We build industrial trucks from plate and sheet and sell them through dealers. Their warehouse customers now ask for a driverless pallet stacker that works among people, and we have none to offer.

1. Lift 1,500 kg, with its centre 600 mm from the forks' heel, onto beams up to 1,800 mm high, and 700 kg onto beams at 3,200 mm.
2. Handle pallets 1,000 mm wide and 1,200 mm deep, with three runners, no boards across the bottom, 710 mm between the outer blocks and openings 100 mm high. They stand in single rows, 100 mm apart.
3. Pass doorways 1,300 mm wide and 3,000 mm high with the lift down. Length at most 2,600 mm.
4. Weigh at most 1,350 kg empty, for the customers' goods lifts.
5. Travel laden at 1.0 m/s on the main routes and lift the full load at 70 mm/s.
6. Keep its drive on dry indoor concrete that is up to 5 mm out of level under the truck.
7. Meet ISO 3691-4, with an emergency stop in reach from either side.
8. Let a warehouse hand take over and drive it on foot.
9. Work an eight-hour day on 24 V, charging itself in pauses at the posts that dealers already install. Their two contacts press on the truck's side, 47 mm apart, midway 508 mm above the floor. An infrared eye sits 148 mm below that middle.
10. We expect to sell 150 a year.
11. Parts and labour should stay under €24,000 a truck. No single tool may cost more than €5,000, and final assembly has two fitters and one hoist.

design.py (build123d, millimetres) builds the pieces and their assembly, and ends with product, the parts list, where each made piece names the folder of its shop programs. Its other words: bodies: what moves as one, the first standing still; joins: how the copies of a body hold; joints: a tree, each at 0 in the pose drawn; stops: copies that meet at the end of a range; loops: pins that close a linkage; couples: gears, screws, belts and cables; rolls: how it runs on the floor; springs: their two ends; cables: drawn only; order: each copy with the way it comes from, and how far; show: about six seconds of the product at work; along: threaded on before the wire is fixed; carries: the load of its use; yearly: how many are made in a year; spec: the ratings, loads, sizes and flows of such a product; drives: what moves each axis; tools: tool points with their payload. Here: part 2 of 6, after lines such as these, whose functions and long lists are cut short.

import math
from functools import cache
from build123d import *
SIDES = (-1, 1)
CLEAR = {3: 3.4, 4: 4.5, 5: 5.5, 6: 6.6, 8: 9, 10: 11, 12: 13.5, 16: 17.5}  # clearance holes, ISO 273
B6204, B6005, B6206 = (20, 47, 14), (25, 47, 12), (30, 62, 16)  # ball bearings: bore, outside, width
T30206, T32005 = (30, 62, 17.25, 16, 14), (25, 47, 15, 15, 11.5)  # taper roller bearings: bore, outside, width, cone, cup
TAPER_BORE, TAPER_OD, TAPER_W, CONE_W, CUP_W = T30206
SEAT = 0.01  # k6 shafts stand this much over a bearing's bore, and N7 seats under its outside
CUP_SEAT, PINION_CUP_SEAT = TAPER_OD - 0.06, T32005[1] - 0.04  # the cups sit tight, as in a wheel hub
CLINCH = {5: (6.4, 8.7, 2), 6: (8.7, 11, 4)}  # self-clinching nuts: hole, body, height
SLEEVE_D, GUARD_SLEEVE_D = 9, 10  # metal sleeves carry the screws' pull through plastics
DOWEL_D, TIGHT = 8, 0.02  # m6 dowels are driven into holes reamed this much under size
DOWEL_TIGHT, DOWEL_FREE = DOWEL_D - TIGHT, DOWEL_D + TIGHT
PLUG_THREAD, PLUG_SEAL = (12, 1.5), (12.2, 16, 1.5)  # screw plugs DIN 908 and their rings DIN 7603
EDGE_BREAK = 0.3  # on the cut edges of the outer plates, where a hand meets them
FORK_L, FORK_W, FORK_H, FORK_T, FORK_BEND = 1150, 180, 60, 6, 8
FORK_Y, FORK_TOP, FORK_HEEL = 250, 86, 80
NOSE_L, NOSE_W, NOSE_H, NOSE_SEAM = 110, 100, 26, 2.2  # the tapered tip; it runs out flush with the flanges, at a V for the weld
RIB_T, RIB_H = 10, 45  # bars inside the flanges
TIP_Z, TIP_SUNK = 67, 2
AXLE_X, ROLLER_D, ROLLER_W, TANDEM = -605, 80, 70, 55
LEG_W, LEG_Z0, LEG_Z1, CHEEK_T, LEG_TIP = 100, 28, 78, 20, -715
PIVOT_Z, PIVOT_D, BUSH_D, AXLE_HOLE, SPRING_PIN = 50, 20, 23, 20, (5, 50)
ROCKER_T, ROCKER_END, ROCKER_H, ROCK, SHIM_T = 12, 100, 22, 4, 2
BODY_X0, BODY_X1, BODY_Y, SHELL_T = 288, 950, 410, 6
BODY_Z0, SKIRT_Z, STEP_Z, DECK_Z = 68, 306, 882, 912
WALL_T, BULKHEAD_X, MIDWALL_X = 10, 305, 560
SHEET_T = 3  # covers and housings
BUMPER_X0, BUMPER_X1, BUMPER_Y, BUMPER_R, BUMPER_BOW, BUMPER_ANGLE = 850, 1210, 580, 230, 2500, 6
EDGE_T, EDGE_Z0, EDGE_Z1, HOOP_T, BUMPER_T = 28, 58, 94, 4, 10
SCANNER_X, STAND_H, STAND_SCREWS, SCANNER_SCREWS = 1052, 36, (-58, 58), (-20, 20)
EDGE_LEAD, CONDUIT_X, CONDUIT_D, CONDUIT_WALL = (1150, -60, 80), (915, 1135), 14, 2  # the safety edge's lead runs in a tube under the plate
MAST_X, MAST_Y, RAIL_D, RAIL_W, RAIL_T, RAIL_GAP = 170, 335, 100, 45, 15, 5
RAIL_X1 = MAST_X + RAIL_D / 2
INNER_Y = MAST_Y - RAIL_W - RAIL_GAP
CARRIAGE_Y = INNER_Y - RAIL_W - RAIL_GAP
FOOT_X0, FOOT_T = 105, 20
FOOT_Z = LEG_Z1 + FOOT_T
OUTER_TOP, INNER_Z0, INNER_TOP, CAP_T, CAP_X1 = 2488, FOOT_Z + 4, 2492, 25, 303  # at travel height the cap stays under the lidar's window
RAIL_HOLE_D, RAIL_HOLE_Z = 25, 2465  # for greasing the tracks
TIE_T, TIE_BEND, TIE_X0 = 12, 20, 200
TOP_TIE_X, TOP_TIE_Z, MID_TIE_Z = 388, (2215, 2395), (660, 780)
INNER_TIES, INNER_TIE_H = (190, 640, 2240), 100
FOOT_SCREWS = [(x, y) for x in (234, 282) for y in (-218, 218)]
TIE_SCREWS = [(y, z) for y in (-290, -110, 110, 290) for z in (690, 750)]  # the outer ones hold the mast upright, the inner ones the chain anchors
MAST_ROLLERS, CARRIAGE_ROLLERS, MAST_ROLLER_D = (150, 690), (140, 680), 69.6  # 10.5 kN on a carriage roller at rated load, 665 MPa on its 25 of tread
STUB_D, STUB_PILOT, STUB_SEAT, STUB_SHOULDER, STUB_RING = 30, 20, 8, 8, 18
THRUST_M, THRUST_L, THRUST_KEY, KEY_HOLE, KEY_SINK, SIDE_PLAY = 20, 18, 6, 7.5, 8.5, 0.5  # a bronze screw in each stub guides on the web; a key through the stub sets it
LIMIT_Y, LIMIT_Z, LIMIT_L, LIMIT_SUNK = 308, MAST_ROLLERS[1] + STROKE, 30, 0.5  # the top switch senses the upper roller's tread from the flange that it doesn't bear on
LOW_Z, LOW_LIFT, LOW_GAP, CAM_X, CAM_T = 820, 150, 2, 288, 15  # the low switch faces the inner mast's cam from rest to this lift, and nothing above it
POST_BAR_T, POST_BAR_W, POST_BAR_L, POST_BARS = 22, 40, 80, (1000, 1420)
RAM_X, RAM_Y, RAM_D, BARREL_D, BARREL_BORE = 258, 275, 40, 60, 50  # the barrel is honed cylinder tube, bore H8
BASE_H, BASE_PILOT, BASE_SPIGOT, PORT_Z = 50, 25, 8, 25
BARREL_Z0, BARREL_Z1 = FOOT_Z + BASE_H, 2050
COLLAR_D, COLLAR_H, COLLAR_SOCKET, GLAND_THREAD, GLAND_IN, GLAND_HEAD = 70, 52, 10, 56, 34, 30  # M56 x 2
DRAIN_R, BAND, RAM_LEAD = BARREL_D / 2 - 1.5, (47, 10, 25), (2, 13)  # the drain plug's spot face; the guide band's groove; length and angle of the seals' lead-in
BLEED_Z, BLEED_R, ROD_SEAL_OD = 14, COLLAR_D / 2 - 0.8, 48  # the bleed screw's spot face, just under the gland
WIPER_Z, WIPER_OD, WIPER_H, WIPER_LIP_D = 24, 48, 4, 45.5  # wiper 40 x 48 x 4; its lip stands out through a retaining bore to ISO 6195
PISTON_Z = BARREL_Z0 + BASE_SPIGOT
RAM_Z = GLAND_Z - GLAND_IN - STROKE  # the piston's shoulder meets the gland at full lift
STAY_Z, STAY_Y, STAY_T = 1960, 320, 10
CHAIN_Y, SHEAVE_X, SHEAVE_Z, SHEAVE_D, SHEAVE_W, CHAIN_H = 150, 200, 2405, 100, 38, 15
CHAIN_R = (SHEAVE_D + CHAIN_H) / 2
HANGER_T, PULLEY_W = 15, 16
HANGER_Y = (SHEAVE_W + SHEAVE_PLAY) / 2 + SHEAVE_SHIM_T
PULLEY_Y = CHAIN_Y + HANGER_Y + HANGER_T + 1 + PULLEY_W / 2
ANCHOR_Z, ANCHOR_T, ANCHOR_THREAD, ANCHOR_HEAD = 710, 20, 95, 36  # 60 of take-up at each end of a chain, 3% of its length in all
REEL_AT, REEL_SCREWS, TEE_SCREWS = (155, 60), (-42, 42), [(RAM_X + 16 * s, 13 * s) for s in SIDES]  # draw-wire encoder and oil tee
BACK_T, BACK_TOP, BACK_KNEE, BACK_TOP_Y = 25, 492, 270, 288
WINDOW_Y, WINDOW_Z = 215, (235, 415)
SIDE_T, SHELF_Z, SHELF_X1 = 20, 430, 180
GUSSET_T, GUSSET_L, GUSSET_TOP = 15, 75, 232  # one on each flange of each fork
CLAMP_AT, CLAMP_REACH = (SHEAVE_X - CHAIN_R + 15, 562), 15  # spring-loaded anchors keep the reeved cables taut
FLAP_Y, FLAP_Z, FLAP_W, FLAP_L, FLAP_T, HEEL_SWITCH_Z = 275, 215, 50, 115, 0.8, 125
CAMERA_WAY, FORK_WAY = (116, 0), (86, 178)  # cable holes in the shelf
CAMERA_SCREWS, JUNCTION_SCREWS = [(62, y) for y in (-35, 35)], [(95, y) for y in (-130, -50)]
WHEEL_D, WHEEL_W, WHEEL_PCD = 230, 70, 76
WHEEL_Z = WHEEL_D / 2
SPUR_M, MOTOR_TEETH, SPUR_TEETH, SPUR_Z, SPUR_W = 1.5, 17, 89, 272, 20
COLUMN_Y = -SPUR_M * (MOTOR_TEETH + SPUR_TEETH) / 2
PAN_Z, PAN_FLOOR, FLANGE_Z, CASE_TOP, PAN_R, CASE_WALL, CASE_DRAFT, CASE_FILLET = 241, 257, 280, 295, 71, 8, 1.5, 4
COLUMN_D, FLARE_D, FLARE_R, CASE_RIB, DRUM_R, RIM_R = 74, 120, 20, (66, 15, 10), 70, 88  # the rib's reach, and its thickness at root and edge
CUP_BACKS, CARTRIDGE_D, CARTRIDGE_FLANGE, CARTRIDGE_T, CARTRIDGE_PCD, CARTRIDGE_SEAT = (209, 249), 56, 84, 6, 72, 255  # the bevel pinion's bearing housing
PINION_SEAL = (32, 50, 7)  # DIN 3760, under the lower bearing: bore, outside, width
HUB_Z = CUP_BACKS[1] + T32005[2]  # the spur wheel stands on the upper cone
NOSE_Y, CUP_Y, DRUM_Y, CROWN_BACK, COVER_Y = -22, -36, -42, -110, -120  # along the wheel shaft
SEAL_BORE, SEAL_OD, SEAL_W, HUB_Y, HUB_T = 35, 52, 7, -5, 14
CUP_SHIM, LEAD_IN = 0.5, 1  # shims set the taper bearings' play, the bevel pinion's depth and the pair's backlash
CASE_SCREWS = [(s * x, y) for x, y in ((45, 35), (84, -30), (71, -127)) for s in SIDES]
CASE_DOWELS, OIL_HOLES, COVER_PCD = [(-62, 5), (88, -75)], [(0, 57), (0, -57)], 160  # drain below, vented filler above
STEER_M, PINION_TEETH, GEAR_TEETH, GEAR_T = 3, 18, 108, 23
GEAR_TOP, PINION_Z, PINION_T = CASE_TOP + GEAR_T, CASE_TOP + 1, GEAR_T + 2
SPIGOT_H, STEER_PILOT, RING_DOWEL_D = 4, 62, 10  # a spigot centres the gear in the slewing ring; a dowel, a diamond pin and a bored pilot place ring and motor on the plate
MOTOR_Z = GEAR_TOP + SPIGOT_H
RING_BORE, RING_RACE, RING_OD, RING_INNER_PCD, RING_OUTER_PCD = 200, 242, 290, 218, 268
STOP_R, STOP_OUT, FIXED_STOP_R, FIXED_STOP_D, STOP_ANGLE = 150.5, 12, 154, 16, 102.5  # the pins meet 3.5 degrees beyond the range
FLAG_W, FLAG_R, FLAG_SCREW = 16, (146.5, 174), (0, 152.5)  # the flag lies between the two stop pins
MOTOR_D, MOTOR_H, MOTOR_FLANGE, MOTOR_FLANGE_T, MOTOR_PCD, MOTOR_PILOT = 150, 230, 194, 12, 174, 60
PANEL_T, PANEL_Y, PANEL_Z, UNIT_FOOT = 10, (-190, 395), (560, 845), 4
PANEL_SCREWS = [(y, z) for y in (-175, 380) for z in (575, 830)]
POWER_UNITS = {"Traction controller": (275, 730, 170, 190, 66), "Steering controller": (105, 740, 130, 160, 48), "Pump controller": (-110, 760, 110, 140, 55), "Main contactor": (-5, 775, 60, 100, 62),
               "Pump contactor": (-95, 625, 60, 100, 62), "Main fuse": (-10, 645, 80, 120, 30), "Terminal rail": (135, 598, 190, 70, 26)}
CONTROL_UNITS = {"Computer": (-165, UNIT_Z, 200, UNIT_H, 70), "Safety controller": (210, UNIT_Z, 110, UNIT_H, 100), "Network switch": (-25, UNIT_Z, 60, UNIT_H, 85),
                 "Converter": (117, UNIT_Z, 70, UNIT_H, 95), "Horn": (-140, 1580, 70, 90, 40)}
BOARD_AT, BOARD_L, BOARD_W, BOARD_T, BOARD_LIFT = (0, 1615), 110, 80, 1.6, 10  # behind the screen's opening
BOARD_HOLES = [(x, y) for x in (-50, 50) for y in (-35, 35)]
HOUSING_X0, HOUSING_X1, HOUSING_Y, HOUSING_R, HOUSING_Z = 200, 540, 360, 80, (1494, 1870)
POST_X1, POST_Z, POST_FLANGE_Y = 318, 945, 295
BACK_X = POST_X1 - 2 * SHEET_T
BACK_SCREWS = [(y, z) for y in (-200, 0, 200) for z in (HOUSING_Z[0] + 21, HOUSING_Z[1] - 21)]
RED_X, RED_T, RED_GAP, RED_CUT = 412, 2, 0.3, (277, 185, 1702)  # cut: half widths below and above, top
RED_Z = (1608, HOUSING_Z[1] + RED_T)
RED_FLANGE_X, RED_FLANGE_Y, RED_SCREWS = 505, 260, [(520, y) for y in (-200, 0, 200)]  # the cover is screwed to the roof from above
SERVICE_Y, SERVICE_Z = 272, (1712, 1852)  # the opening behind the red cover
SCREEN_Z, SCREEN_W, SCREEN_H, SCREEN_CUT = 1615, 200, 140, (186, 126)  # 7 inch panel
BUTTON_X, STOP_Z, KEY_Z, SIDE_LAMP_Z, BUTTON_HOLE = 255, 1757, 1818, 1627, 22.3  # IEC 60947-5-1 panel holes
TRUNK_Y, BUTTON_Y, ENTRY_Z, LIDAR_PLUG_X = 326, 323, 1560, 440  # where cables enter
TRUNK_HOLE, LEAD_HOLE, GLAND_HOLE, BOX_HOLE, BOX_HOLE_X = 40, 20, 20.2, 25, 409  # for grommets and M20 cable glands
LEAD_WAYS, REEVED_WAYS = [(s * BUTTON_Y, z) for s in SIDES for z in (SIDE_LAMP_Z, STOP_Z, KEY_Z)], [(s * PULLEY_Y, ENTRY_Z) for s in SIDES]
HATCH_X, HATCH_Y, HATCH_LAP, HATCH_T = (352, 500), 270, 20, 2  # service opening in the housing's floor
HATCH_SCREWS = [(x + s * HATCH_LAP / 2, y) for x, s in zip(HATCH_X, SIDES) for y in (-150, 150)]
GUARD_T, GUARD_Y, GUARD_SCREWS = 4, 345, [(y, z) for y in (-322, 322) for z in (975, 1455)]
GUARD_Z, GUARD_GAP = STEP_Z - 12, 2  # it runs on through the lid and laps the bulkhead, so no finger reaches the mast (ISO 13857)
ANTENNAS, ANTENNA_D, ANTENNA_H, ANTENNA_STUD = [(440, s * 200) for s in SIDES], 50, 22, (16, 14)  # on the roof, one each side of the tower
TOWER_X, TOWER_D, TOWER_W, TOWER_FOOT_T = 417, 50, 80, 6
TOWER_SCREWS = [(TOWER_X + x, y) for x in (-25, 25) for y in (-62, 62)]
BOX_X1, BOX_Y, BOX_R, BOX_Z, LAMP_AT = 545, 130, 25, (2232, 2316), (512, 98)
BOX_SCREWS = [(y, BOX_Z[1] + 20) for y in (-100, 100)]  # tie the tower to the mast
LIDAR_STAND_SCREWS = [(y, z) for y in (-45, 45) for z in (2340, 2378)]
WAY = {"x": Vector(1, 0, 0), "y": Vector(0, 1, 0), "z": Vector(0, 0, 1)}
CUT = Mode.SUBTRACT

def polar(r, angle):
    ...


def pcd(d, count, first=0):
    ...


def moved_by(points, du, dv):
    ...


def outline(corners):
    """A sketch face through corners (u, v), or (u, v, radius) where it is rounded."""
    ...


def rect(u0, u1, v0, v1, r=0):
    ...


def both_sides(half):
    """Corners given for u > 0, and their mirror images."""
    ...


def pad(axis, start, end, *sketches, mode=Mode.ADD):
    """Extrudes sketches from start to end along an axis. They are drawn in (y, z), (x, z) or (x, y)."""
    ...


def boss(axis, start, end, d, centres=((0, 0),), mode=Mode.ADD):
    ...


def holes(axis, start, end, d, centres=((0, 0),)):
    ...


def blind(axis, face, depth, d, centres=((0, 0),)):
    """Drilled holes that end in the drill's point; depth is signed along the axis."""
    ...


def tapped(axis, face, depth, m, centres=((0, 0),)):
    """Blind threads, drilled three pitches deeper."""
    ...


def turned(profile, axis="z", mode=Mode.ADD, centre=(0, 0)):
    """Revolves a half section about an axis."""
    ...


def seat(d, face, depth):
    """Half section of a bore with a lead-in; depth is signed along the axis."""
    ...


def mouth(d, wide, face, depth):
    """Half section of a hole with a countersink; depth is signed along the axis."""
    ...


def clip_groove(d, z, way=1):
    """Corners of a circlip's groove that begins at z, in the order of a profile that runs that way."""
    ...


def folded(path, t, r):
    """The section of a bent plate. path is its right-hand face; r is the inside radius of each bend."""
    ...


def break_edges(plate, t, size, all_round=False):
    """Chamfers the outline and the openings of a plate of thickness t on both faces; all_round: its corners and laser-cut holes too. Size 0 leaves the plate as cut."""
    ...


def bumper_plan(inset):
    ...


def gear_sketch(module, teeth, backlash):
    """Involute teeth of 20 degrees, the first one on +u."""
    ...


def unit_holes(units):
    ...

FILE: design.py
@cache
def make_edge_conduit():
    with BuildPart() as tube:
        boss("x", *CONDUIT_X, CONDUIT_D)
        holes("x", *CONDUIT_X, CONDUIT_D - 2 * CONDUIT_WALL)
    return tube.part


@cache
def make_bumper_hoop(edge_break=EDGE_BREAK):
    with BuildPart() as hoop:
        pad("z", EDGE_Z0 + 3, EDGE_Z1 - 3, bumper_plan(EDGE_T))
        pad("z", EDGE_Z0, EDGE_Z1, bumper_plan(EDGE_T + HOOP_T), mode=CUT)
        holes("x", EDGE_LEAD[0], BUMPER_X1, 10, [EDGE_LEAD[1:]])
        break_edges(hoop, HOOP_T, edge_break)
    return hoop.part


@cache
def make_safety_edge():
    with BuildPart() as edge:
        pad("z", EDGE_Z0, EDGE_Z1, bumper_plan(0))
        fillet([e for e in edge.edges().filter_by(Plane.XY) if e.center().X > BUMPER_X0 + 1], 14)
        pad("z", EDGE_Z0, EDGE_Z1, bumper_plan(EDGE_T), mode=CUT)
    return edge.part


@cache
def make_scanner_stand():
    with BuildPart() as stand:
        pad("x", -30, 30, folded([(-70, 0), (-37, 0), (-37, STAND_H - SHEET_T), (37, STAND_H - SHEET_T), (37, 0), (70, 0)], SHEET_T, SHEET_T))
        holes("z", 0, STAND_H, CLEAR[6], [(0, y) for y in STAND_SCREWS])
        holes("z", 0, STAND_H, CLEAR[4], [(x, 0) for x in SCANNER_SCREWS])
    return stand.part


# Load rollers
ROLLER_DROP = ROLLER_D / 2 - PIVOT_Z


def rocker_blank():
    pad("y", 0, ROCKER_T, [(-TANDEM - 22, ROLLER_DROP - 20, 18), (TANDEM + 20, ROLLER_DROP - 20, 30), (ROCKER_END, -ROCKER_H), (ROCKER_END, ROCKER_H), (-TANDEM - 22, ROCKER_H, 22)])


@cache
def make_rocker():
    with BuildPart() as rocker:
        rocker_blank()
        holes("y", 0, ROCKER_T, BUSH_D)
        for s in SIDES:
            turned(seat(AXLE_HOLE, 0, ROCKER_T), "y", CUT, (s * TANDEM, ROLLER_DROP))
        holes("z", ROLLER_DROP - 20, ROCKER_H, SPRING_PIN[0], [(s * TANDEM, ROCKER_T / 2) for s in SIDES])
    return rocker.part


def plain_pin(d, length, chamfer=1):
    return [(0, -length / 2), (d, -length / 2, chamfer), (d, length / 2, chamfer), (0, length / 2)]


ROLLER_AXLE = plain_pin(B6204[0] - 0.02, LEG_W - 2)  # it slides through rockers, bearings and spacer
ROCKER_PIN = plain_pin(PIVOT_D - 0.04, LEG_W + 2 * CHEEK_T)


@cache
def make_roller_axle():
    with BuildPart() as axle:
        turned(ROLLER_AXLE)
        holes("y", -AXLE_HOLE, AXLE_HOLE, SPRING_PIN[0], [(0, s * (LEG_W - 2 - ROCKER_T) / 2) for s in SIDES])
    return axle.part


@cache
def make_rocker_pin():
    with BuildPart() as pin:
        turned(ROCKER_PIN)
        holes("y", -PIVOT_D, PIVOT_D, SPRING_PIN[0], [(0, s * (LEG_W + CHEEK_T) / 2) for s in SIDES])
    return pin.part


# Outer mast
def channel(length):
    """Mast channel 100 x 45 x 15, its back on y = 0 and its flanges toward +y."""
    pad("z", 0, length, rect(-RAIL_D / 2, RAIL_D / 2, 0, RAIL_W))
    pad("z", 0, length, rect(RAIL_T - RAIL_D / 2, RAIL_D / 2 - RAIL_T, RAIL_T, RAIL_W), mode=CUT)


def outer_rail(side):
    with BuildPart() as rail:
        channel(OUTER_TOP - FOOT_Z)
        tapped("x", -side * RAIL_D / 2, side * 10, 6, [(MAST_Y - STAY_Y - 3, STAY_Z - FOOT_Z + z) for z in (-15, 15)])
        chamfer(rail.faces().sort_by(Axis.Z)[-1].edges(), EDGE_BREAK)
        holes("y", 0, RAIL_T, RAIL_HOLE_D, [(0, RAIL_HOLE_Z - FOOT_Z)])
        chamfer(rail.edges(Select.LAST).filter_by(GeomType.CIRCLE), EDGE_BREAK)
        if side > 0:
            holes("x", -RAIL_D / 2, RAIL_T - RAIL_D / 2, 12, [(MAST_Y - LIMIT_Y, LIMIT_Z - FOOT_Z)])
    return rail.part


@cache
def make_near_rail():
    return outer_rail(-1)


@cache
def make_far_rail():
    return outer_rail(1)


@cache
def make_mast_foot(edge_break=EDGE_BREAK):
    with BuildPart() as foot:
        pad("z", 0, FOOT_T, rect(FOOT_X0, BULKHEAD_X, -MAST_Y - 12, MAST_Y + 12, 10))  # it butts on the bulkhead
        holes("z", 0, FOOT_T, CLEAR[12], FOOT_SCREWS)
        holes("z", 0, FOOT_T, BASE_PILOT + 0.5, [(RAM_X, s * RAM_Y) for s in SIDES])
        holes("z", 0, FOOT_T, 6, moved_by([(0, y) for y in REEL_SCREWS], *REEL_AT) + TEE_SCREWS)
        break_edges(foot, FOOT_T, edge_break)
    return foot.part


def tie_section(x1):
    y = MAST_Y + TIE_T
    return folded([(TIE_X0, -y), (x1, -y), (x1, y), (TIE_X0, y)], TIE_T, TIE_BEND)


@cache
def make_top_tie(edge_break=EDGE_BREAK):
    with BuildPart() as tie:
        pad("z", *TOP_TIE_Z, tie_section(TOP_TIE_X))
        holes("x", TOP_TIE_X - TIE_T, TOP_TIE_X, 8, LIDAR_STAND_SCREWS)
        holes("x", TOP_TIE_X - TIE_T, TOP_TIE_X, 6, BOX_SCREWS)
        holes("y", -MAST_Y - TIE_T, MAST_Y + TIE_T, 30, [(300, TOP_TIE_Z[1] - 35)])  # for the crane's sling
        break_edges(tie, TIE_T, edge_break, all_round=True)
    return tie.part


@cache
def make_mid_tie(edge_break=EDGE_BREAK):
    with BuildPart() as tie:
        pad("z", *MID_TIE_Z, tie_section(BULKHEAD_X))
        holes("x", BULKHEAD_X - TIE_T, BULKHEAD_X, 12, TIE_SCREWS)
        break_edges(tie, TIE_T, edge_break)
    return tie.part


@cache
def make_anchor_lug():
    reach = BULKHEAD_X - TIE_T - SHEAVE_X - CHAIN_R
    with BuildPart() as lug:
        pad("z", 0, ANCHOR_T, [(-26, -24, 12), (reach, -36), (reach, 36), (-26, 24, 12)])
        holes("z", 0, ANCHOR_T, CLEAR[16])
    return lug.part


POST_SCREWS = (-25, 25)


@cache
def make_post_bar():
    with BuildPart() as bar:
        pad("z", -POST_BAR_L / 2, POST_BAR_L / 2, rect(-POST_BAR_W / 2, POST_BAR_W / 2, 0, POST_BAR_T))
        holes("y", 0, POST_BAR_T, 8, [(8, z) for z in POST_SCREWS])
    return bar.part


# Inner mast
@cache
def make_inner_rail():
    """The stubs' seats are blind. Only the key's hole opens into the web's track, and the carriage's thrust screws bridge it."""
    stubs = [(0, z - INNER_Z0) for z in MAST_ROLLERS]
    with BuildPart() as rail:
        channel(INNER_TOP - INNER_Z0)
        blind("y", 0, STUB_SEAT, STUB_PILOT, stubs)
        for centre in stubs:
            turned(mouth(KEY_HOLE, KEY_SINK, RAIL_T, -RAIL_T), "y", CUT, centre)
    return rail.part


@cache
def make_inner_tie():
    with BuildPart() as tie:
        pad("y", RAIL_W - INNER_Y, INNER_Y - RAIL_W, rect(-RAIL_T, 0, 0, INNER_TIE_H))
    return tie.part


@cache
def make_low_cam():
    """On the middle tie; its edge covers the low switch while the mast is down."""
    foot, top = INNER_TIES[1], LOW_Z + 10
    with BuildPart() as cam:
        pad("y", -CAM_T / 2, CAM_T / 2, [(RAIL_X1, foot + 10), (CAM_X, LOW_Z - LOW_LIFT), (CAM_X, top), (CAM_X - 25, top), (RAIL_X1, foot + INNER_TIE_H - 10)])
    return cam.part


@cache
def make_mast_cap(edge_break=EDGE_BREAK):
    with BuildPart() as cap:
        pad("z", 0, CAP_T, rect(MAST_X - RAIL_D / 2 - 2, CAP_X1, -MAST_Y, MAST_Y, 15))
        holes("z", 0, CAP_T, CLEAR[16], [(RAM_X, s * RAM_Y) for s in SIDES])
        break_edges(cap, CAP_T, edge_break)
    return cap.part


@cache
def make_sheave_hanger():
    with BuildPart() as hanger:
        pad("y", 0, HANGER_T, both_sides([(34, -36, 28), (60, INNER_TOP - SHEAVE_Z)]))
        holes("y", 0, HANGER_T, B6206[0] + 0.3)
    return hanger.part


STUB_END = STUB_SHOULDER + STUB_RING
STUB_TOP, STUB_THREAD = STUB_END + 5, 18
STUB_AXLE = [(0, 1 - STUB_SEAT), (STUB_PILOT - 0.1, 1 - STUB_SEAT, 1), (STUB_PILOT - 0.1, 0), (40, 0), (40, STUB_SHOULDER, 0.5), (STUB_D + SEAT, STUB_SHOULDER),
             *clip_groove(STUB_D + SEAT, STUB_END), (STUB_D + SEAT, STUB_TOP, 1), (0, STUB_TOP)]
THRUST_SCREW = [(0, -THRUST_L), (THRUST_M, -THRUST_L, 1.6), (THRUST_M, 0, 1.6), (0, 0)]
PIN_HEAD = -HANGER_Y - HANGER_T
PIN_CLIP = PULLEY_Y - CHAIN_Y + PULLEY_W / 2 + 0.3
SHEAVE_PIN = [(0, PIN_HEAD - 6), (38, PIN_HEAD - 6, 1), (38, PIN_HEAD), (B6206[0] - 0.02, PIN_HEAD), *clip_groove(B6206[0] - 0.02, PIN_CLIP),
              (B6206[0] - 0.02, PIN_CLIP + 5, 1), (0, PIN_CLIP + 5)]


def about_middle(half):
    """A profile given for z > 0, from the bore outward, and its mirror image."""
    return [(p[0], -p[1], *p[2:]) for p in half] + half[::-1]


SHEAVE = about_middle([(56, SHEAVE_W / 2 - B6206[2]), (B6206[1] - SEAT, SHEAVE_W / 2 - B6206[2]), (B6206[1] - SEAT, SHEAVE_W / 2, 0.6), (SHEAVE_D + 16, SHEAVE_W / 2, 1),
                       (SHEAVE_D + 16, 12), (SHEAVE_D, 12)])  # for leaf chain BL534
PULLEY = about_middle([(B6206[0] + 0.2, PULLEY_W / 2, 0.6), (2 * CHAIN_R + 8, PULLEY_W / 2, 0.6), (2 * CHAIN_R + 8, 4.5), (2 * CHAIN_R - 7, 4.5)])


@cache
def make_stub_axle():
    with BuildPart() as stub:
        turned(STUB_AXLE)
        tapped("z", STUB_TOP, -STUB_THREAD, THRUST_M)
        holes("z", STUB_AXLE[0][1], STUB_TOP, KEY_HOLE)
    return stub.part


@cache
def make_thrust_screw():
    with BuildPart() as screw:
        turned(THRUST_SCREW)
        pad("z", -THRUST_L, 0, hexagon(THRUST_KEY + 0.1), mode=CUT)
    return screw.part


@cache
def make_sheave_pin():
    with BuildPart() as pin:
        turned(SHEAVE_PIN)
    return pin.part


@cache
def make_sheave():
    with BuildPart() as sheave:
        turned(SHEAVE)
    return sheave.part


@cache
def make_cable_pulley():
    with BuildPart() as pulley:
        turned(PULLEY)
    return pulley.part


# Lift cylinders
PORT_THREAD, PORT_DEEP = 16.66, 14  # G3/8, ISO 228
CYLINDER_BASE = [(0, -15), (BASE_PILOT, -15, 1), (BASE_PILOT, 0), (BARREL_D, 0, 1), (BARREL_D, BASE_H, 2), (BARREL_BORE - 0.2, BASE_H),
                 (BARREL_BORE - 0.2, BASE_H + BASE_SPIGOT, 1), (12, BASE_H + BASE_SPIGOT), (12, PORT_Z - 8), (0, PORT_Z - 11.6)]
COLLAR = [(BARREL_D + 0.2, 0, 0.5), (COLLAR_D, 0, 1), (COLLAR_D, COLLAR_H, 0.5), (58, COLLAR_H, 1), (58, COLLAR_H - 10), (GLAND_THREAD, COLLAR_H - 10),
          (GLAND_THREAD, COLLAR_SOCKET), (BARREL_D + 0.2, COLLAR_SOCKET)]
GLAND = [(RAM_D + 0.1, -GLAND_IN, 0.6), (GLAND_THREAD, -GLAND_IN, 1.3), (GLAND_THREAD, -14), (53, -14), (53, -9.5), (57.9, -9.5), (57.9, -7), (54.8, -7), (54.8, -4), (57.9, -4), (57.9, 0),
         (COLLAR_D, 0, 0.5), (COLLAR_D, GLAND_HEAD, 1), (WIPER_LIP_D, GLAND_HEAD, 0.6), (WIPER_LIP_D, WIPER_Z + WIPER_H), (WIPER_OD, WIPER_Z + WIPER_H), (WIPER_OD, WIPER_Z), (RAM_D + 0.1, WIPER_Z),
         (RAM_D + 0.1, 16), (ROD_SEAL_OD, 16), (ROD_SEAL_OD, 8), (RAM_D + 0.1, 8)]
PISTON_L = RAM_Z - PISTON_Z
PISTON_D = BARREL_BORE - 0.8  # only its guide band touches the barrel
PISTON = [(0, 53), (10, 50), (10, 0), (PISTON_D, 0, 1), (PISTON_D, BAND[1]), (BAND[0], BAND[1]), (BAND[0], BAND[2]), (PISTON_D, BAND[2]), (PISTON_D, 35, 0.6),
          (47, 35), (47, PISTON_L, 0.5), (16, PISTON_L), (16, PISTON_L + 6), (20, PISTON_L + 6),
          (20, PISTON_L + 28, 1.6), (0, PISTON_L + 28)]
RAM_L = INNER_TOP - RAM_Z
RAM = [(0, 0), (RAM_D, 0), (RAM_D, RAM_L - RAM_LEAD[0]), (RAM_D - 2 * RAM_LEAD[0] * math.tan(math.radians(RAM_LEAD[1])), RAM_L), (0, RAM_L)]
GLAND_PINS = pcd(60, 2)


@cache
def make_cylinder_base():
    with BuildPart() as base:
        turned(CYLINDER_BASE)
        holes("y", 2, BARREL_D / 2, 8, [(0, PORT_Z)])
        holes("y", BARREL_D / 2 - PORT_DEEP - 6, BARREL_D / 2, 15, [(0, PORT_Z)])
        holes("y", BARREL_D / 2 - PORT_DEEP - 3, BARREL_D / 2, PORT_THREAD, [(0, PORT_Z)])
        holes("y", BARREL_D / 2 - 3, BARREL_D / 2, 24, [(0, PORT_Z)])
        holes("y", -DRAIN_R, -2, PLUG_THREAD[0] - PLUG_THREAD[1], [(0, PORT_Z)])
        holes("y", -DRAIN_R, 14 - DRAIN_R, PLUG_THREAD[0], [(0, PORT_Z)])
        holes("y", -BARREL_D / 2, -DRAIN_R, 18, [(0, PORT_Z)])
    return base.part


@cache
def make_barrel():
    with BuildPart() as barrel:
        boss("z", 0, BARREL_Z1 - BARREL_Z0, BARREL_D)
        holes("z", 0, BARREL_Z1 - BARREL_Z0, BARREL_BORE)
    return barrel.part


@cache
def make_cylinder_collar():
    with BuildPart() as collar:
        turned(COLLAR)
        holes("y", -COLLAR_D / 2, 0, 6, [(0, BLEED_Z)])
        holes("y", -COLLAR_D / 2, -BLEED_R, 12, [(0, BLEED_Z)])
    return collar.part


@cache
def make_cylinder_stay():
    touch = math.sqrt((BARREL_D / 2) ** 2 - (RAM_X - RAIL_X1 - STAY_T) ** 2)
    with BuildPart() as stay:
        pad("x", 0, STAY_T, rect(touch, MAST_Y - RAM_Y, -28, 28))
        holes("x", 0, STAY_T, CLEAR[6], [(STAY_Y + 3 - RAM_Y, z) for z in (-15, 15)])
    return stay.part


@cache
def make_gland():
    with BuildPart() as gland:
        turned(GLAND)
        blind("z", GLAND_HEAD, -6, 5, GLAND_PINS)  # for a pin spanner
    return gland.part


@cache
def make_piston():
    with BuildPart() as piston:
        turned(PISTON)
        holes("x", -BARREL_BORE, BARREL_BORE, 8, [(0, 44)])  # oil passes the guide band
    return piston.part


@cache
def make_ram():
    with BuildPart() as ram:
        turned(RAM)
        tapped("z", 0, 34, 20)
        tapped("z", RAM_L, -30, 16)
    return ram.part


# Carriage and forks
FORK_Z0, NOSE_X = FORK_TOP - FORK_H, NOSE_L - FORK_L
NOSE_RUN, NOSE_RISE = NOSE_L - NOSE_SEAM, (FORK_W - NOSE_W) / 2


@cache
def make_fork(edge_break=EDGE_BREAK):
    y, flat = FORK_W / 2, FORK_W / 2 - FORK_T - FORK_BEND
    relief = NOSE_X - FORK_T  # a slit frees the tip from the bends, and is welded shut
    side = [(NOSE_X, flat), (relief, flat), (relief, NOSE_W / 2 + NOSE_RISE * (relief + FORK_L) / NOSE_RUN), (-FORK_L, NOSE_W / 2, 14)]
    with BuildPart() as fork:
        pad("x", NOSE_X, FORK_HEEL, folded([(y, FORK_Z0), (y, FORK_TOP), (-y, FORK_TOP), (-y, FORK_Z0)], FORK_T, FORK_BEND))
        pad("z", FORK_TOP - FORK_T, FORK_TOP, side + [(x, -v, *r) for x, v, *r in reversed(side)])
        pad("z", FORK_TOP - FORK_T, FORK_TOP, rect(AXLE_X - 100, AXLE_X + 100, -ROLLER_W / 2 - 6, ROLLER_W / 2 + 6, 12), mode=CUT)
        break_edges(fork, FORK_T, edge_break)
    return fork.part


@cache
def make_fork_nose():
    """A bent strip under the tip, shallower toward the front."""
    y, top, root = FORK_W / 2, FORK_TOP - FORK_T, NOSE_X - NOSE_SEAM
    plan = folded([(root, y), (-FORK_L, NOSE_W / 2), (-FORK_L, -NOSE_W / 2), (root, -y)], FORK_T, FORK_BEND)
    lean, length = math.degrees(math.atan2(NOSE_RISE, NOSE_RUN)), math.hypot(NOSE_RUN, NOSE_RISE)
    with BuildPart() as nose:
        pad("z", FORK_Z0, top, plan)
        pad("z", FORK_Z0, top - NOSE_H, rect(-FORK_L, 20 - FORK_L, -y, y), mode=CUT)
        for s in SIDES:
            side = Plane((-FORK_L, s * NOSE_W / 2, 0), x_dir=(*polar(1, s * lean), 0), z_dir=(*polar(1, s * lean - 90), 0))
            extrude(side * outline([(0, FORK_Z0), (0, top - NOSE_H), (24, top - NOSE_H), (length, FORK_Z0)]), amount=12, both=True, mode=CUT)
        holes("x", -FORK_L, FORK_T - FORK_L, 12, [(0, TIP_Z)])
    return nose.part


@cache
def make_fork_rib():
    with BuildPart() as rib:
        pad("y", 0, RIB_T, rect(NOSE_X + 2, FORK_HEEL, FORK_Z0, FORK_Z0 + RIB_H))
    return rib.part


@cache
def make_carriage_back(edge_break=EDGE_BREAK):
    between, edge = FORK_Y - FORK_W / 2 - 0.5, FORK_Y + FORK_W / 2
    with BuildPart() as back:
        pad("x", 0, BACK_T, both_sides([(between, FORK_Z0 + 4), (between, FORK_TOP), (edge, FORK_TOP), (edge, BACK_KNEE, 300), (BACK_TOP_Y, BACK_TOP, 45)]))
        pad("x", 0, BACK_T, rect(-WINDOW_Y, WINDOW_Y, *WINDOW_Z, 50), mode=CUT)
        holes("x", 0, BACK_T, 12, [(s * FLAP_Y, HEEL_SWITCH_Z) for s in SIDES])
        tapped("x", 0, 10, 5, [(s * FLAP_Y + y, FLAP_Z - 10) for s in SIDES for y in (-14, 14)])
        break_edges(back, BACK_T, edge_break)
    return back.part


@cache
def make_carriage_side(edge_break=EDGE_BREAK):
    rear, top = RAIL_X1 - RAIL_T - 4, CARRIAGE_ROLLERS[1] + 38
    with BuildPart() as side:
        pad("y", 0, SIDE_T, [(BACK_T, FORK_TOP), (FORK_HEEL, FORK_TOP), (FOOT_X0 - 5, FOOT_Z + 14), (rear, FOOT_Z + 14, 20), (rear, top, 25), (MAST_X - 30, top, 30), (MAST_X - 55, BACK_TOP, 30),
                             (BACK_T, BACK_TOP), (BACK_T, WINDOW_Z[1]), (90, WINDOW_Z[1], 40), (90, WINDOW_Z[0], 40), (BACK_T, WINDOW_Z[0])])
        holes("y", 0, SIDE_T, STUB_PILOT, [(MAST_X, z) for z in CARRIAGE_ROLLERS])
        holes("y", 0, SIDE_T, 5, [CLAMP_AT])
        break_edges(side, SIDE_T, edge_break)
    return side.part


@cache
def make_carriage_shelf(edge_break=EDGE_BREAK):
    y = CARRIAGE_Y - SIDE_T
    with BuildPart() as shelf:
        pad("z", 0, ANCHOR_T, rect(BACK_T, SHELF_X1, -y, y))
        holes("z", 0, ANCHOR_T, CLEAR[16], [(SHEAVE_X - CHAIN_R, s * CHAIN_Y) for s in SIDES])
        holes("z", 0, ANCHOR_T, 6, CAMERA_SCREWS + JUNCTION_SCREWS + [REEL_AT])
        holes("z", 0, ANCHOR_T, 24, [CAMERA_WAY, *[(FORK_WAY[0], s * FORK_WAY[1]) for s in SIDES]])
        break_edges(shelf, ANCHOR_T, edge_break)
    return shelf.part


@cache
def make_fork_gusset():
    """Takes the fork's moment from its flange into the carriage's back."""
    with BuildPart() as gusset:
        pad("y", 0, GUSSET_T, [(0, FORK_Z0 + 4), (GUSSET_L, FORK_Z0 + 4, 8), (GUSSET_L, FORK_TOP + 30, 30), (BACK_T + 5, GUSSET_TOP, 8), (0, GUSSET_TOP)])
    return gusset.part


@cache
def make_heel_flap():
    """A spring leaf that the pallet presses toward the switch behind it."""
    with BuildPart() as flap:
        pad("y", -FLAP_W / 2, FLAP_W / 2, folded([(-9, -FLAP_L), (0, -24), (0, 0)], FLAP_T, 6))
        holes("x", -1, 0, CLEAR[5], [(y, -10) for y in (-14, 14)])
    return flap.part


# Drive unit
CASE_FLANGE = both_sides([(0, 54), (52, 52, 20), (100, -18, 20), (100, -112, 30), (62, -158, 30), (0, -160)])
COVER_SCREWS, CARTRIDGE_SCREWS = pcd(COVER_PCD, 6), pcd(CARTRIDGE_PCD, 4, 45)
CARTRIDGE_Z, CARTRIDGE_END, CUP_MOUTH = CARTRIDGE_SEAT + CUP_SHIM, CUP_BACKS[0] - T32005[2] - 1 - PINION_SEAL[2], CUP_Y - CUP_W - 1

def pan_sketch(grow):
    """The room of the spur stage: round the wheel and round the motor's pinion."""
    big, small = PAN_R + grow, 22 + grow
    lean = math.degrees(math.asin((big - small) / -COLUMN_Y))
    low = [moved_by([polar(big, a)], 0, COLUMN_Y)[0] for a in (lean, -90, 180 - lean)]
    high = [polar(small, a) for a in (lean, 90, 180 - lean)]
    return Face(Wire([Edge.make_three_point_arc(*low), Edge.make_line(low[2], high[2]), Edge.make_three_point_arc(*high), Edge.make_line(high[0], low[0])]))


def gear_case_outside(stock=0):
    """The casting's outside, parted on x = 0, with stock on the faces that are machined."""
    rise = 110 * math.tan(math.radians(CASE_DRAFT))
    drafted = lambda z, top, fall=0: [(-110, z + rise), (0, z), (110, z + rise), (110, top), (0, top + fall), (-110, top)]
    extra = rise if stock else 0
    with BuildPart() as pan:
        pad("z", PAN_Z, FLANGE_Z + 5, pan_sketch(CASE_WALL))
        pad("y", -200, 100, drafted(PAN_Z, CASE_TOP), mode=Mode.INTERSECT)
    with BuildPart() as flange:
        pad("z", FLANGE_Z, CASE_TOP + 10, CASE_FLANGE)
        pad("y", -200, 100, drafted(FLANGE_Z, CASE_TOP + stock, extra), mode=Mode.INTERSECT)
    with BuildPart() as case:
        drum = 2 * (DRUM_R + CASE_WALL)
        turned([(0, NOSE_Y + 10), (75, NOSE_Y + 10), (84, DRUM_Y + 3), (drum, DRUM_Y - 3, 4), (drum, COVER_Y + 24), (2 * RIM_R, COVER_Y + 21),
                (2 * RIM_R, COVER_Y - 10), (0, COVER_Y - 10)], "y", centre=(0, WHEEL_Z))
        pad("z", 0, PAN_Z, both_sides([(0, NOSE_Y + stock + extra), (110, NOSE_Y + stock), (110, COVER_Y - stock), (0, COVER_Y - stock - extra)]), mode=Mode.INTERSECT)
        column = [(0, WHEEL_Z + 40), (COLUMN_D / 2, WHEEL_Z + 40), (COLUMN_D / 2, PAN_Z - 4, FLARE_R), (FLARE_D / 2, PAN_Z + 5), (0, PAN_Z + 5)]  # it flares into the pan
        revolve(Pos(0, COLUMN_Y) * (Plane.XZ * outline(column)), Axis((0, COLUMN_Y, 0), WAY["z"]))
        add(pan.part)
        reach, root, edge = CASE_RIB  # the pattern maker's fillets at the ribs' roots aren't drawn
        pad("z", WHEEL_Z + 30, PAN_Z + 5, moved_by(both_sides([(0, -root / 2), (reach, -edge / 2, 4), (reach, edge / 2, 4), (0, root / 2)]), 0, COLUMN_Y))
        add(flange.part)
    return case.part


def gear_case_core(prints=0):
    """The cored rooms, which the bores open out; with prints they run on into the sand."""
    with BuildPart() as core:
        pad("z", PAN_FLOOR, CASE_TOP + prints, pan_sketch(0))
        fillet(core.edges().group_by(Axis.Z)[0], CASE_FILLET)
        boss("z", WHEEL_Z, PAN_FLOOR, CARTRIDGE_D - 6, [(0, COLUMN_Y)])
        turned([(0, NOSE_Y + prints), (42, NOSE_Y + prints), (42, CUP_Y - 15), (2 * DRUM_R - 5, CUP_Y - 18, 4), (2 * DRUM_R - 5, COVER_Y - prints), (0, COVER_Y - prints)], "y", centre=(0, WHEEL_Z))
    return core.part


@cache
def make_gear_case():
    outside, rooms, shaft = gear_case_outside(), gear_case_core(), [(0, WHEEL_Z)]
    with BuildPart() as case:
        add(outside)
        add(rooms, mode=CUT)
        holes("z", CARTRIDGE_SEAT, PAN_FLOOR, CARTRIDGE_FLANGE + 2, [(0, COLUMN_Y)])
        turned(seat(CARTRIDGE_D, CARTRIDGE_SEAT, CARTRIDGE_END - 2 - CARTRIDGE_SEAT), mode=CUT, centre=(0, COLUMN_Y))
        tapped("z", CARTRIDGE_SEAT, -11.5, 6, moved_by(CARTRIDGE_SCREWS, 0, COLUMN_Y))
        turned(seat(2 * DRUM_R, COVER_Y, 10), "y", CUT, *shaft)
        holes("y", CUP_Y - 20, CUP_MOUTH, TAPER_OD + 4, shaft)
        turned(seat(CUP_SEAT, CUP_MOUTH, CUP_Y + CUP_SHIM - CUP_MOUTH), "y", CUT, *shaft)
        turned(seat(SEAL_OD, NOSE_Y, -SEAL_W), "y", CUT, *shaft)
        holes("y", CUP_Y, NOSE_Y, 46, shaft)
        holes("z", FLANGE_Z, CASE_TOP, 10, CASE_SCREWS)
        holes("z", FLANGE_Z, CASE_TOP, DOWEL_TIGHT, CASE_DOWELS)
        tapped("y", COVER_Y, 12, 6, moved_by(COVER_SCREWS, 0, WHEEL_Z))
    return case.part


CUP_BACK = CROWN_BACK - TAPER_W - CUP_SHIM - COVER_Y  # in the cover, from the case's face
GEAR_COVER = [(0, -20), (84, -20, 3), (84, -10), (2 * RIM_R, -10, 1), (2 * RIM_R, 0), (2 * DRUM_R - 0.05, 0), (2 * DRUM_R - 0.05, 1.5), (2 * DRUM_R - 4.8, 1.5), (2 * DRUM_R - 4.8, 5.5),
              (2 * DRUM_R - 0.05, 5.5), (2 * DRUM_R - 0.05, 8, 1), (CUP_SEAT, 8, 0.6), (CUP_SEAT, CUP_BACK), (52, CUP_BACK), (52, -13), (0, -13)]
SHAFT_CLIP = CROWN_BACK - CONE_W
CONE_FRONT = CUP_Y - TAPER_W + CONE_W
WHEEL_SHAFT = [(0, HUB_Y + 6), (49.95, HUB_Y + 6, 1), (49.95, HUB_Y), (98, HUB_Y, 0.5), (98, HUB_Y - HUB_T, 0.5), (SEAL_BORE, HUB_Y - HUB_T), (SEAL_BORE, CONE_FRONT, 0.8), (TAPER_BORE + SEAT, CONE_FRONT),
               *clip_groove(TAPER_BORE + SEAT, SHAFT_CLIP, -1), (TAPER_BORE + SEAT, SHAFT_CLIP - 5, 1), (0, SHAFT_CLIP - 5)]
WHEEL_SCREWS = pcd(WHEEL_PCD, 5, 90)
WHEEL_KEY = (8, 7, 50, -79.5, 4)  # DIN 6885: wide, high, long, middle, deep in the shaft
SPUR_KEY, MOTOR_KEY, STEER_KEY = (6, 6, 25, HUB_Z + 13.5, 3.5), (4, 4, 16, SPUR_Z + 10, 2.5), (6, 6, 22, PINION_Z + PINION_T / 2, 3.5)
BRAKE_KEY, BRAKE_HUB = (6, 6, 16, MOTOR_Z + MOTOR_H + 10, 3.5), 20


def keyseat(key, d):
    wide, _, long, middle, deep = key
    pad("x", d / 2 - deep, d, rect(-wide / 2, wide / 2, middle - long / 2, middle + long / 2, wide / 2), mode=CUT)


def keyway_top(key, d):
    return d / 2 - key[4] + key[1] + 0.3


def keyway(key, d, z0, z1):
    pad("z", z0, z1, rect(0, keyway_top(key, d), -key[0] / 2, key[0] / 2), mode=CUT)


@cache
def make_gear_cover():
    with BuildPart() as cover:
        turned(GEAR_COVER)
        holes("z", -10, 0, CLEAR[6], COVER_SCREWS)
        holes("z", -10, 8, PLUG_THREAD[0], OIL_HOLES)
    return cover.part


@cache
def make_wheel_shaft():
    with BuildPart() as shaft:
        turned(WHEEL_SHAFT)
        keyseat(WHEEL_KEY, TAPER_BORE)
        holes("z", HUB_Y - HUB_T, HUB_Y, 10, WHEEL_SCREWS)
    return shaft.part


def gear_blank(module, teeth, bore, width):
    return [(bore, 0, 0.5), (module * (teeth + 2), 0), (module * (teeth + 2), width), (bore, width, 0.5)]


MOTOR_PINION = gear_blank(SPUR_M, MOTOR_TEETH, 12, SPUR_W + 2)
STEERING_PINION = gear_blank(STEER_M, PINION_TEETH, 20, PINION_T)
SPUR_BORE, SPUR_HUB, SPUR_L = 20, SPUR_Z - HUB_Z, SPUR_Z + SPUR_W - HUB_Z
SPUR_WHEEL = [(SPUR_BORE, 0, 0.5), (34, 0, 0.5), (34, SPUR_HUB), *moved_by(gear_blank(SPUR_M, SPUR_TEETH, SPUR_BORE, SPUR_W)[1:], 0, SPUR_HUB)]
SPIGOT_TOP = GEAR_T + SPIGOT_H
STEERING_GEAR = gear_blank(STEER_M, GEAR_TEETH, MOTOR_PILOT, GEAR_T)[:3] + [(RING_BORE - 0.05, GEAR_T), (RING_BORE - 0.05, SPIGOT_TOP, 0.5), (MOTOR_PILOT, SPIGOT_TOP, 0.5)]
NUT_ROOM = (38, 14)  # in the lid, over the pinion shaft's nut
SPACER_L, SPACER_D = CUP_BACKS[1] - CUP_BACKS[0] - CUP_SHIM, 31
PINION_SPACER = [(T32005[0] + 0.2, 0, 0.4), (SPACER_D, 0, 0.4), (SPACER_D, SPACER_L, 0.4), (T32005[0] + 0.2, SPACER_L, 0.4)]
CARTRIDGE_BORE, SEAL_BACK = 41, CARTRIDGE_END + PINION_SEAL[2]  # the room between the cups is the grease store of both bearings
CARTRIDGE = moved_by([(CARTRIDGE_BORE, CUP_BACKS[0]), (PINION_CUP_SEAT, CUP_BACKS[0]), (PINION_CUP_SEAT, SEAL_BACK, 0.6), (PINION_SEAL[1], SEAL_BACK), (PINION_SEAL[1], CARTRIDGE_END, 0.6),
                      (CARTRIDGE_D - 0.02, CARTRIDGE_END, 1), (CARTRIDGE_D - 0.02, CARTRIDGE_Z), (CARTRIDGE_FLANGE, CARTRIDGE_Z, 0.5), (CARTRIDGE_FLANGE, CARTRIDGE_Z + CARTRIDGE_T, 0.5),
                      (PINION_CUP_SEAT, CARTRIDGE_Z + CARTRIDGE_T, 0.6), (PINION_CUP_SEAT, CUP_BACKS[1]), (CARTRIDGE_BORE, CUP_BACKS[1])], 0, -CARTRIDGE_Z)
BACKLASH = {SPUR_M: 0.08, STEER_M: 0.12}  # off each gear's teeth
MOTOR_SCREWS, RING_INNER_SCREWS = pcd(MOTOR_PCD, 4, 45), pcd(RING_INNER_PCD, 6)
STOP_PINS = [(s * (FLAG_W + DOWEL_D + 0.2) / 2, STOP_R) for s in SIDES]


def spur_gear(blank, module, teeth, width):
    pad("z", 0, width, gear_sketch(module, teeth, BACKLASH[module]))
    pad("z", 0, max(p[1] for p in blank), Face(Wire.make_circle(module * (teeth - 4) / 2)))
    turned(blank, mode=Mode.INTERSECT)


@cache
def make_motor_pinion():
    with BuildPart() as gear:
        spur_gear(MOTOR_PINION, SPUR_M, MOTOR_TEETH, SPUR_W + 2)
        keyway(MOTOR_KEY, 12, 0, SPUR_W + 2)
    return gear.part


@cache
def make_spur_wheel():
    with BuildPart() as gear:
        spur_gear(SPUR_WHEEL, SPUR_M, SPUR_TEETH, SPUR_L)
        keyway(SPUR_KEY, SPUR_BORE, 0, SPUR_L)
    return gear.part


@cache
def make_pinion_spacer():
    with BuildPart() as spacer:
        turned(PINION_SPACER)
    return spacer.part


@cache
def make_pinion_cartridge():
    with BuildPart() as cartridge:
        turned(CARTRIDGE)
        holes("z", 0, CARTRIDGE_T, CLEAR[6], CARTRIDGE_SCREWS)
    return cartridge.part


@cache
def make_cartridge_shim():
    with BuildPart() as shim:
        boss("z", 0, CUP_SHIM, CARTRIDGE_FLANGE)
        holes("z", 0, CUP_SHIM, CARTRIDGE_D + 1)
        holes("z", 0, CUP_SHIM, CLEAR[6], CARTRIDGE_SCREWS)
    return shim.part


@cache
def make_steering_pinion():
    with BuildPart() as gear:
        spur_gear(STEERING_PINION, STEER_M, PINION_TEETH, PINION_T)
        keyway(STEER_KEY, 20, 0, PINION_T)
    return gear.part


@cache
def make_steering_gear():
    """Also the gear case's lid and the motor's seat."""
    with BuildPart() as gear:
        spur_gear(STEERING_GEAR, STEER_M, GEAR_TEETH, GEAR_T)
        holes("z", 0, NUT_ROOM[1], NUT_ROOM[0], [(0, COLUMN_Y)])
        holes("z", 0, GEAR_T, CLEAR[10], CASE_SCREWS)
        holes("z", GEAR_T - 11, SPIGOT_TOP, 18, CASE_SCREWS)
        tapped("z", SPIGOT_TOP, -14, 8, MOTOR_SCREWS)
        tapped("z", GEAR_T, -14, 8, RING_INNER_SCREWS)
        holes("z", 0, SPIGOT_TOP, DOWEL_FREE, CASE_DOWELS)
        holes("z", 0, GEAR_T, DOWEL_TIGHT, STOP_PINS)
        tapped("z", GEAR_T, -10, 5, [FLAG_SCREW])
    return gear.part


@cache
def make_home_flag():
    with BuildPart() as flag:
        pad("z", 0, STOP_OUT, rect(-FLAG_W / 2, FLAG_W / 2, *FLAG_R, 2))
        holes("z", 0, STOP_OUT, CLEAR[5], [FLAG_SCREW])
    return flag.part


@cache
def make_power_panel():
    with BuildPart() as panel:
        pad("x", 0, PANEL_T, rect(*PANEL_Y, *PANEL_Z, 8))
        holes("x", 0, PANEL_T, CLEAR[6], PANEL_SCREWS)
        holes("x", 0, PANEL_T, 5, unit_holes(POWER_UNITS))
    return panel.part


# Control housing and sensor tower
POST_HOLES = [(RAIL_X1 + 8, z + dz) for z in POST_BARS for dz in POST_SCREWS]


def housing_plan(x0, inset):
    y, x = HOUSING_Y - inset, HOUSING_X1 - inset
    return [(x0, -y), (x, -y, HOUSING_R - inset), (x, y, HOUSING_R - inset), (x0, y)]


@cache
def make_housing(edge_break=EDGE_BREAK):
    """The black wrap, whose sides run down the mast as posts."""
    low, high = HOUSING_Z
    with BuildPart() as housing:
        pad("z", low, high, housing_plan(HOUSING_X0, 0))
        pad("z", low, high, housing_plan(HOUSING_X0, SHEET_T), mode=CUT)
        for s in SIDES:
            path = [(HOUSING_X0, s * HOUSING_Y), (POST_X1, s * HOUSING_Y), (POST_X1, s * POST_FLANGE_Y)]
            pad("z", POST_Z, low - 6, folded(path[::-s], SHEET_T, SHEET_T))
            pad("y", s * HOUSING_Y, s * (HOUSING_Y - SHEET_T), rect(HOUSING_X0, POST_X1 - 10, low - 6, low), rect(HOUSING_X0, BODY_X0 - 2, STEP_Z + 8, POST_Z))
        pad("x", HOUSING_X1 - SHEET_T, HOUSING_X1, moved_by(rect(-SCREEN_CUT[0] / 2, SCREEN_CUT[0] / 2, -SCREEN_CUT[1] / 2, SCREEN_CUT[1] / 2), 0, SCREEN_Z),
            rect(-SERVICE_Y, SERVICE_Y, *SERVICE_Z, 10), rect(-RED_FLANGE_Y - 2, RED_FLANGE_Y + 2, high - RED_T, high), mode=CUT)  # screen, service opening, room for the red cover's bend
        holes("x", POST_X1 - SHEET_T, POST_X1, CLINCH[6][0], GUARD_SCREWS)
        holes("y", -HOUSING_Y, HOUSING_Y, CLEAR[8], POST_HOLES)
        holes("y", -HOUSING_Y, HOUSING_Y, BUTTON_HOLE, [(BUTTON_X, STOP_Z), (BUTTON_X, SIDE_LAMP_Z)])
        holes("y", -HOUSING_Y, 0, BUTTON_HOLE, [(BUTTON_X, KEY_Z)])
        break_edges(housing, SHEET_T, edge_break)
    return housing.part


def housing_end():
    """Floor or roof, with a flange for the back."""
    x = BACK_X + SHEET_T
    pad("z", 0, SHEET_T, housing_plan(x + 10, SHEET_T + 0.2))
    pad("y", -280, 280, folded([(x, 32), (x, 0), (x + 10, 0)], SHEET_T, SHEET_T))
    holes("x", x, x + SHEET_T, CLINCH[5][0], [(y, z - HOUSING_Z[0]) for y, z in BACK_SCREWS if z < SCREEN_Z])


@cache
def make_housing_floor(edge_break=EDGE_BREAK):
    with BuildPart() as floor:
        housing_end()
        pad("z", 0, SHEET_T, rect(*HATCH_X, -HATCH_Y, HATCH_Y, 20), mode=CUT)
        holes("z", 0, SHEET_T, CLINCH[5][0], HATCH_SCREWS)
        break_edges(floor, SHEET_T, edge_break)
    return floor.part


@cache
def make_hatch(edge_break=EDGE_BREAK):
    with BuildPart() as hatch:
        pad("z", 0, HATCH_T, rect(HATCH_X[0] - HATCH_LAP, HATCH_X[1] + HATCH_LAP, -HATCH_Y - HATCH_LAP, HATCH_Y + HATCH_LAP, 30))
        pad("z", 0, HATCH_T, *[rect(390, 470, y - 3, y + 3, 3) for y in range(-110, -20, 14)], mode=CUT)  # air and the horn's sound
        holes("z", 0, HATCH_T, CLEAR[5], HATCH_SCREWS)
        break_edges(hatch, HATCH_T, edge_break)
    return hatch.part


@cache
def make_housing_roof(edge_break=EDGE_BREAK):
    with BuildPart() as roof:
        housing_end()
        holes("z", 0, SHEET_T, CLINCH[6][0], TOWER_SCREWS)
        holes("z", 0, SHEET_T, CLINCH[5][0], RED_SCREWS)
        holes("z", 0, SHEET_T, ANTENNA_STUD[0] + 0.2, ANTENNAS)
        holes("z", 0, SHEET_T, 38, [(TOWER_X, 0)])
        break_edges(roof, SHEET_T, edge_break)
    return roof.part


@cache
def make_housing_back(edge_break=EDGE_BREAK):
    y = HOUSING_Y - SHEET_T - 1
    with BuildPart() as back:
        pad("x", 0, SHEET_T, rect(-y, y, HOUSING_Z[0], HOUSING_Z[1], 4))
        pad("x", 0, SHEET_T, *[rect(12, 78, z - 3, z + 3, 3) for z in range(1720, 1821, 14)], mode=CUT)  # vents
        holes("x", 0, SHEET_T, TRUNK_HOLE, [(TRUNK_Y, ENTRY_Z)])
        holes("x", 0, SHEET_T, LEAD_HOLE, LEAD_WAYS)
        holes("x", 0, SHEET_T, GLAND_HOLE, REEVED_WAYS)
        holes("x", 0, SHEET_T, CLEAR[5], BACK_SCREWS)
        holes("x", 0, SHEET_T, CLINCH[5][0], unit_holes(CONTROL_UNITS))
        holes("x", 0, SHEET_T, 4.2, moved_by(BOARD_HOLES, *BOARD_AT))
        break_edges(back, SHEET_T, edge_break)
    return back.part


@cache
def make_red_cover(edge_break=EDGE_BREAK):
    (wide, narrow, top), face, root = RED_CUT, HOUSING_X1 + RED_GAP + RED_T, RED_Z[1] - 3 * RED_T
    with BuildPart() as cover:
        pad("z", *RED_Z, housing_plan(RED_X, -RED_T - RED_GAP))
        pad("z", *RED_Z, housing_plan(RED_X, -RED_GAP), mode=CUT)
        pad("x", HOUSING_X1, face, both_sides([(wide, RED_Z[0]), (narrow, top, 15)]), rect(-RED_FLANGE_Y - 4, RED_FLANGE_Y + 4, root, RED_Z[1]), mode=CUT)
        pad("y", -RED_FLANGE_Y, RED_FLANGE_Y, folded([(face, root), (face, RED_Z[1]), (RED_FLANGE_X, RED_Z[1])], RED_T, RED_T))
        holes("z", HOUSING_Z[1], RED_Z[1], CLEAR[5], moved_by(RED_SCREWS, RED_GAP, 0))
        break_edges(cover, RED_T, edge_break)
    return cover.part


GUARD = rect(-GUARD_Y, GUARD_Y, GUARD_Z, HOUSING_Z[0] - 8, 10)


@cache
def make_mast_guard():
    with BuildPart() as guard:
        pad("x", 0, GUARD_T, GUARD)
        holes("x", 0, GUARD_T, GUARD_SLEEVE_D + 1.5, GUARD_SCREWS)  # room to swell with heat
    return guard.part


@cache
def make_tower_foot():
    with BuildPart() as foot:
        pad("z", 0, TOWER_FOOT_T, rect(TOWER_X - 38, TOWER_X + 38, -75, 75, 8))
        holes("z", 0, TOWER_FOOT_T, CLEAR[6], TOWER_SCREWS)
        holes("z", 0, TOWER_FOOT_T, 38, [(TOWER_X, 0)])
    return foot.part


@cache
def make_tower():
    length = BOX_Z[0] - HOUSING_Z[1] - TOWER_FOOT_T
    with BuildPart() as tower:
        pad("z", 0, length, rect(-TOWER_D / 2, TOWER_D / 2, -TOWER_W / 2, TOWER_W / 2, 6))
        pad("z", 0, length, rect(3 - TOWER_D / 2, TOWER_D / 2 - 3, 3 - TOWER_W / 2, TOWER_W / 2 - 3, 3), mode=CUT)
    return tower.part


def box_plan(inset):
    return [(TOP_TIE_X + 1, inset - BOX_Y), (BOX_X1 - inset, inset - BOX_Y, BOX_R - inset), (BOX_X1 - inset, BOX_Y - inset, BOX_R - inset), (TOP_TIE_X + 1, BOX_Y - inset)]


@cache
def make_sensor_box():
    with BuildPart() as box:
        pad("z", *BOX_Z, box_plan(0))
        pad("z", *BOX_Z, box_plan(SHEET_T), mode=CUT)
    return box.part
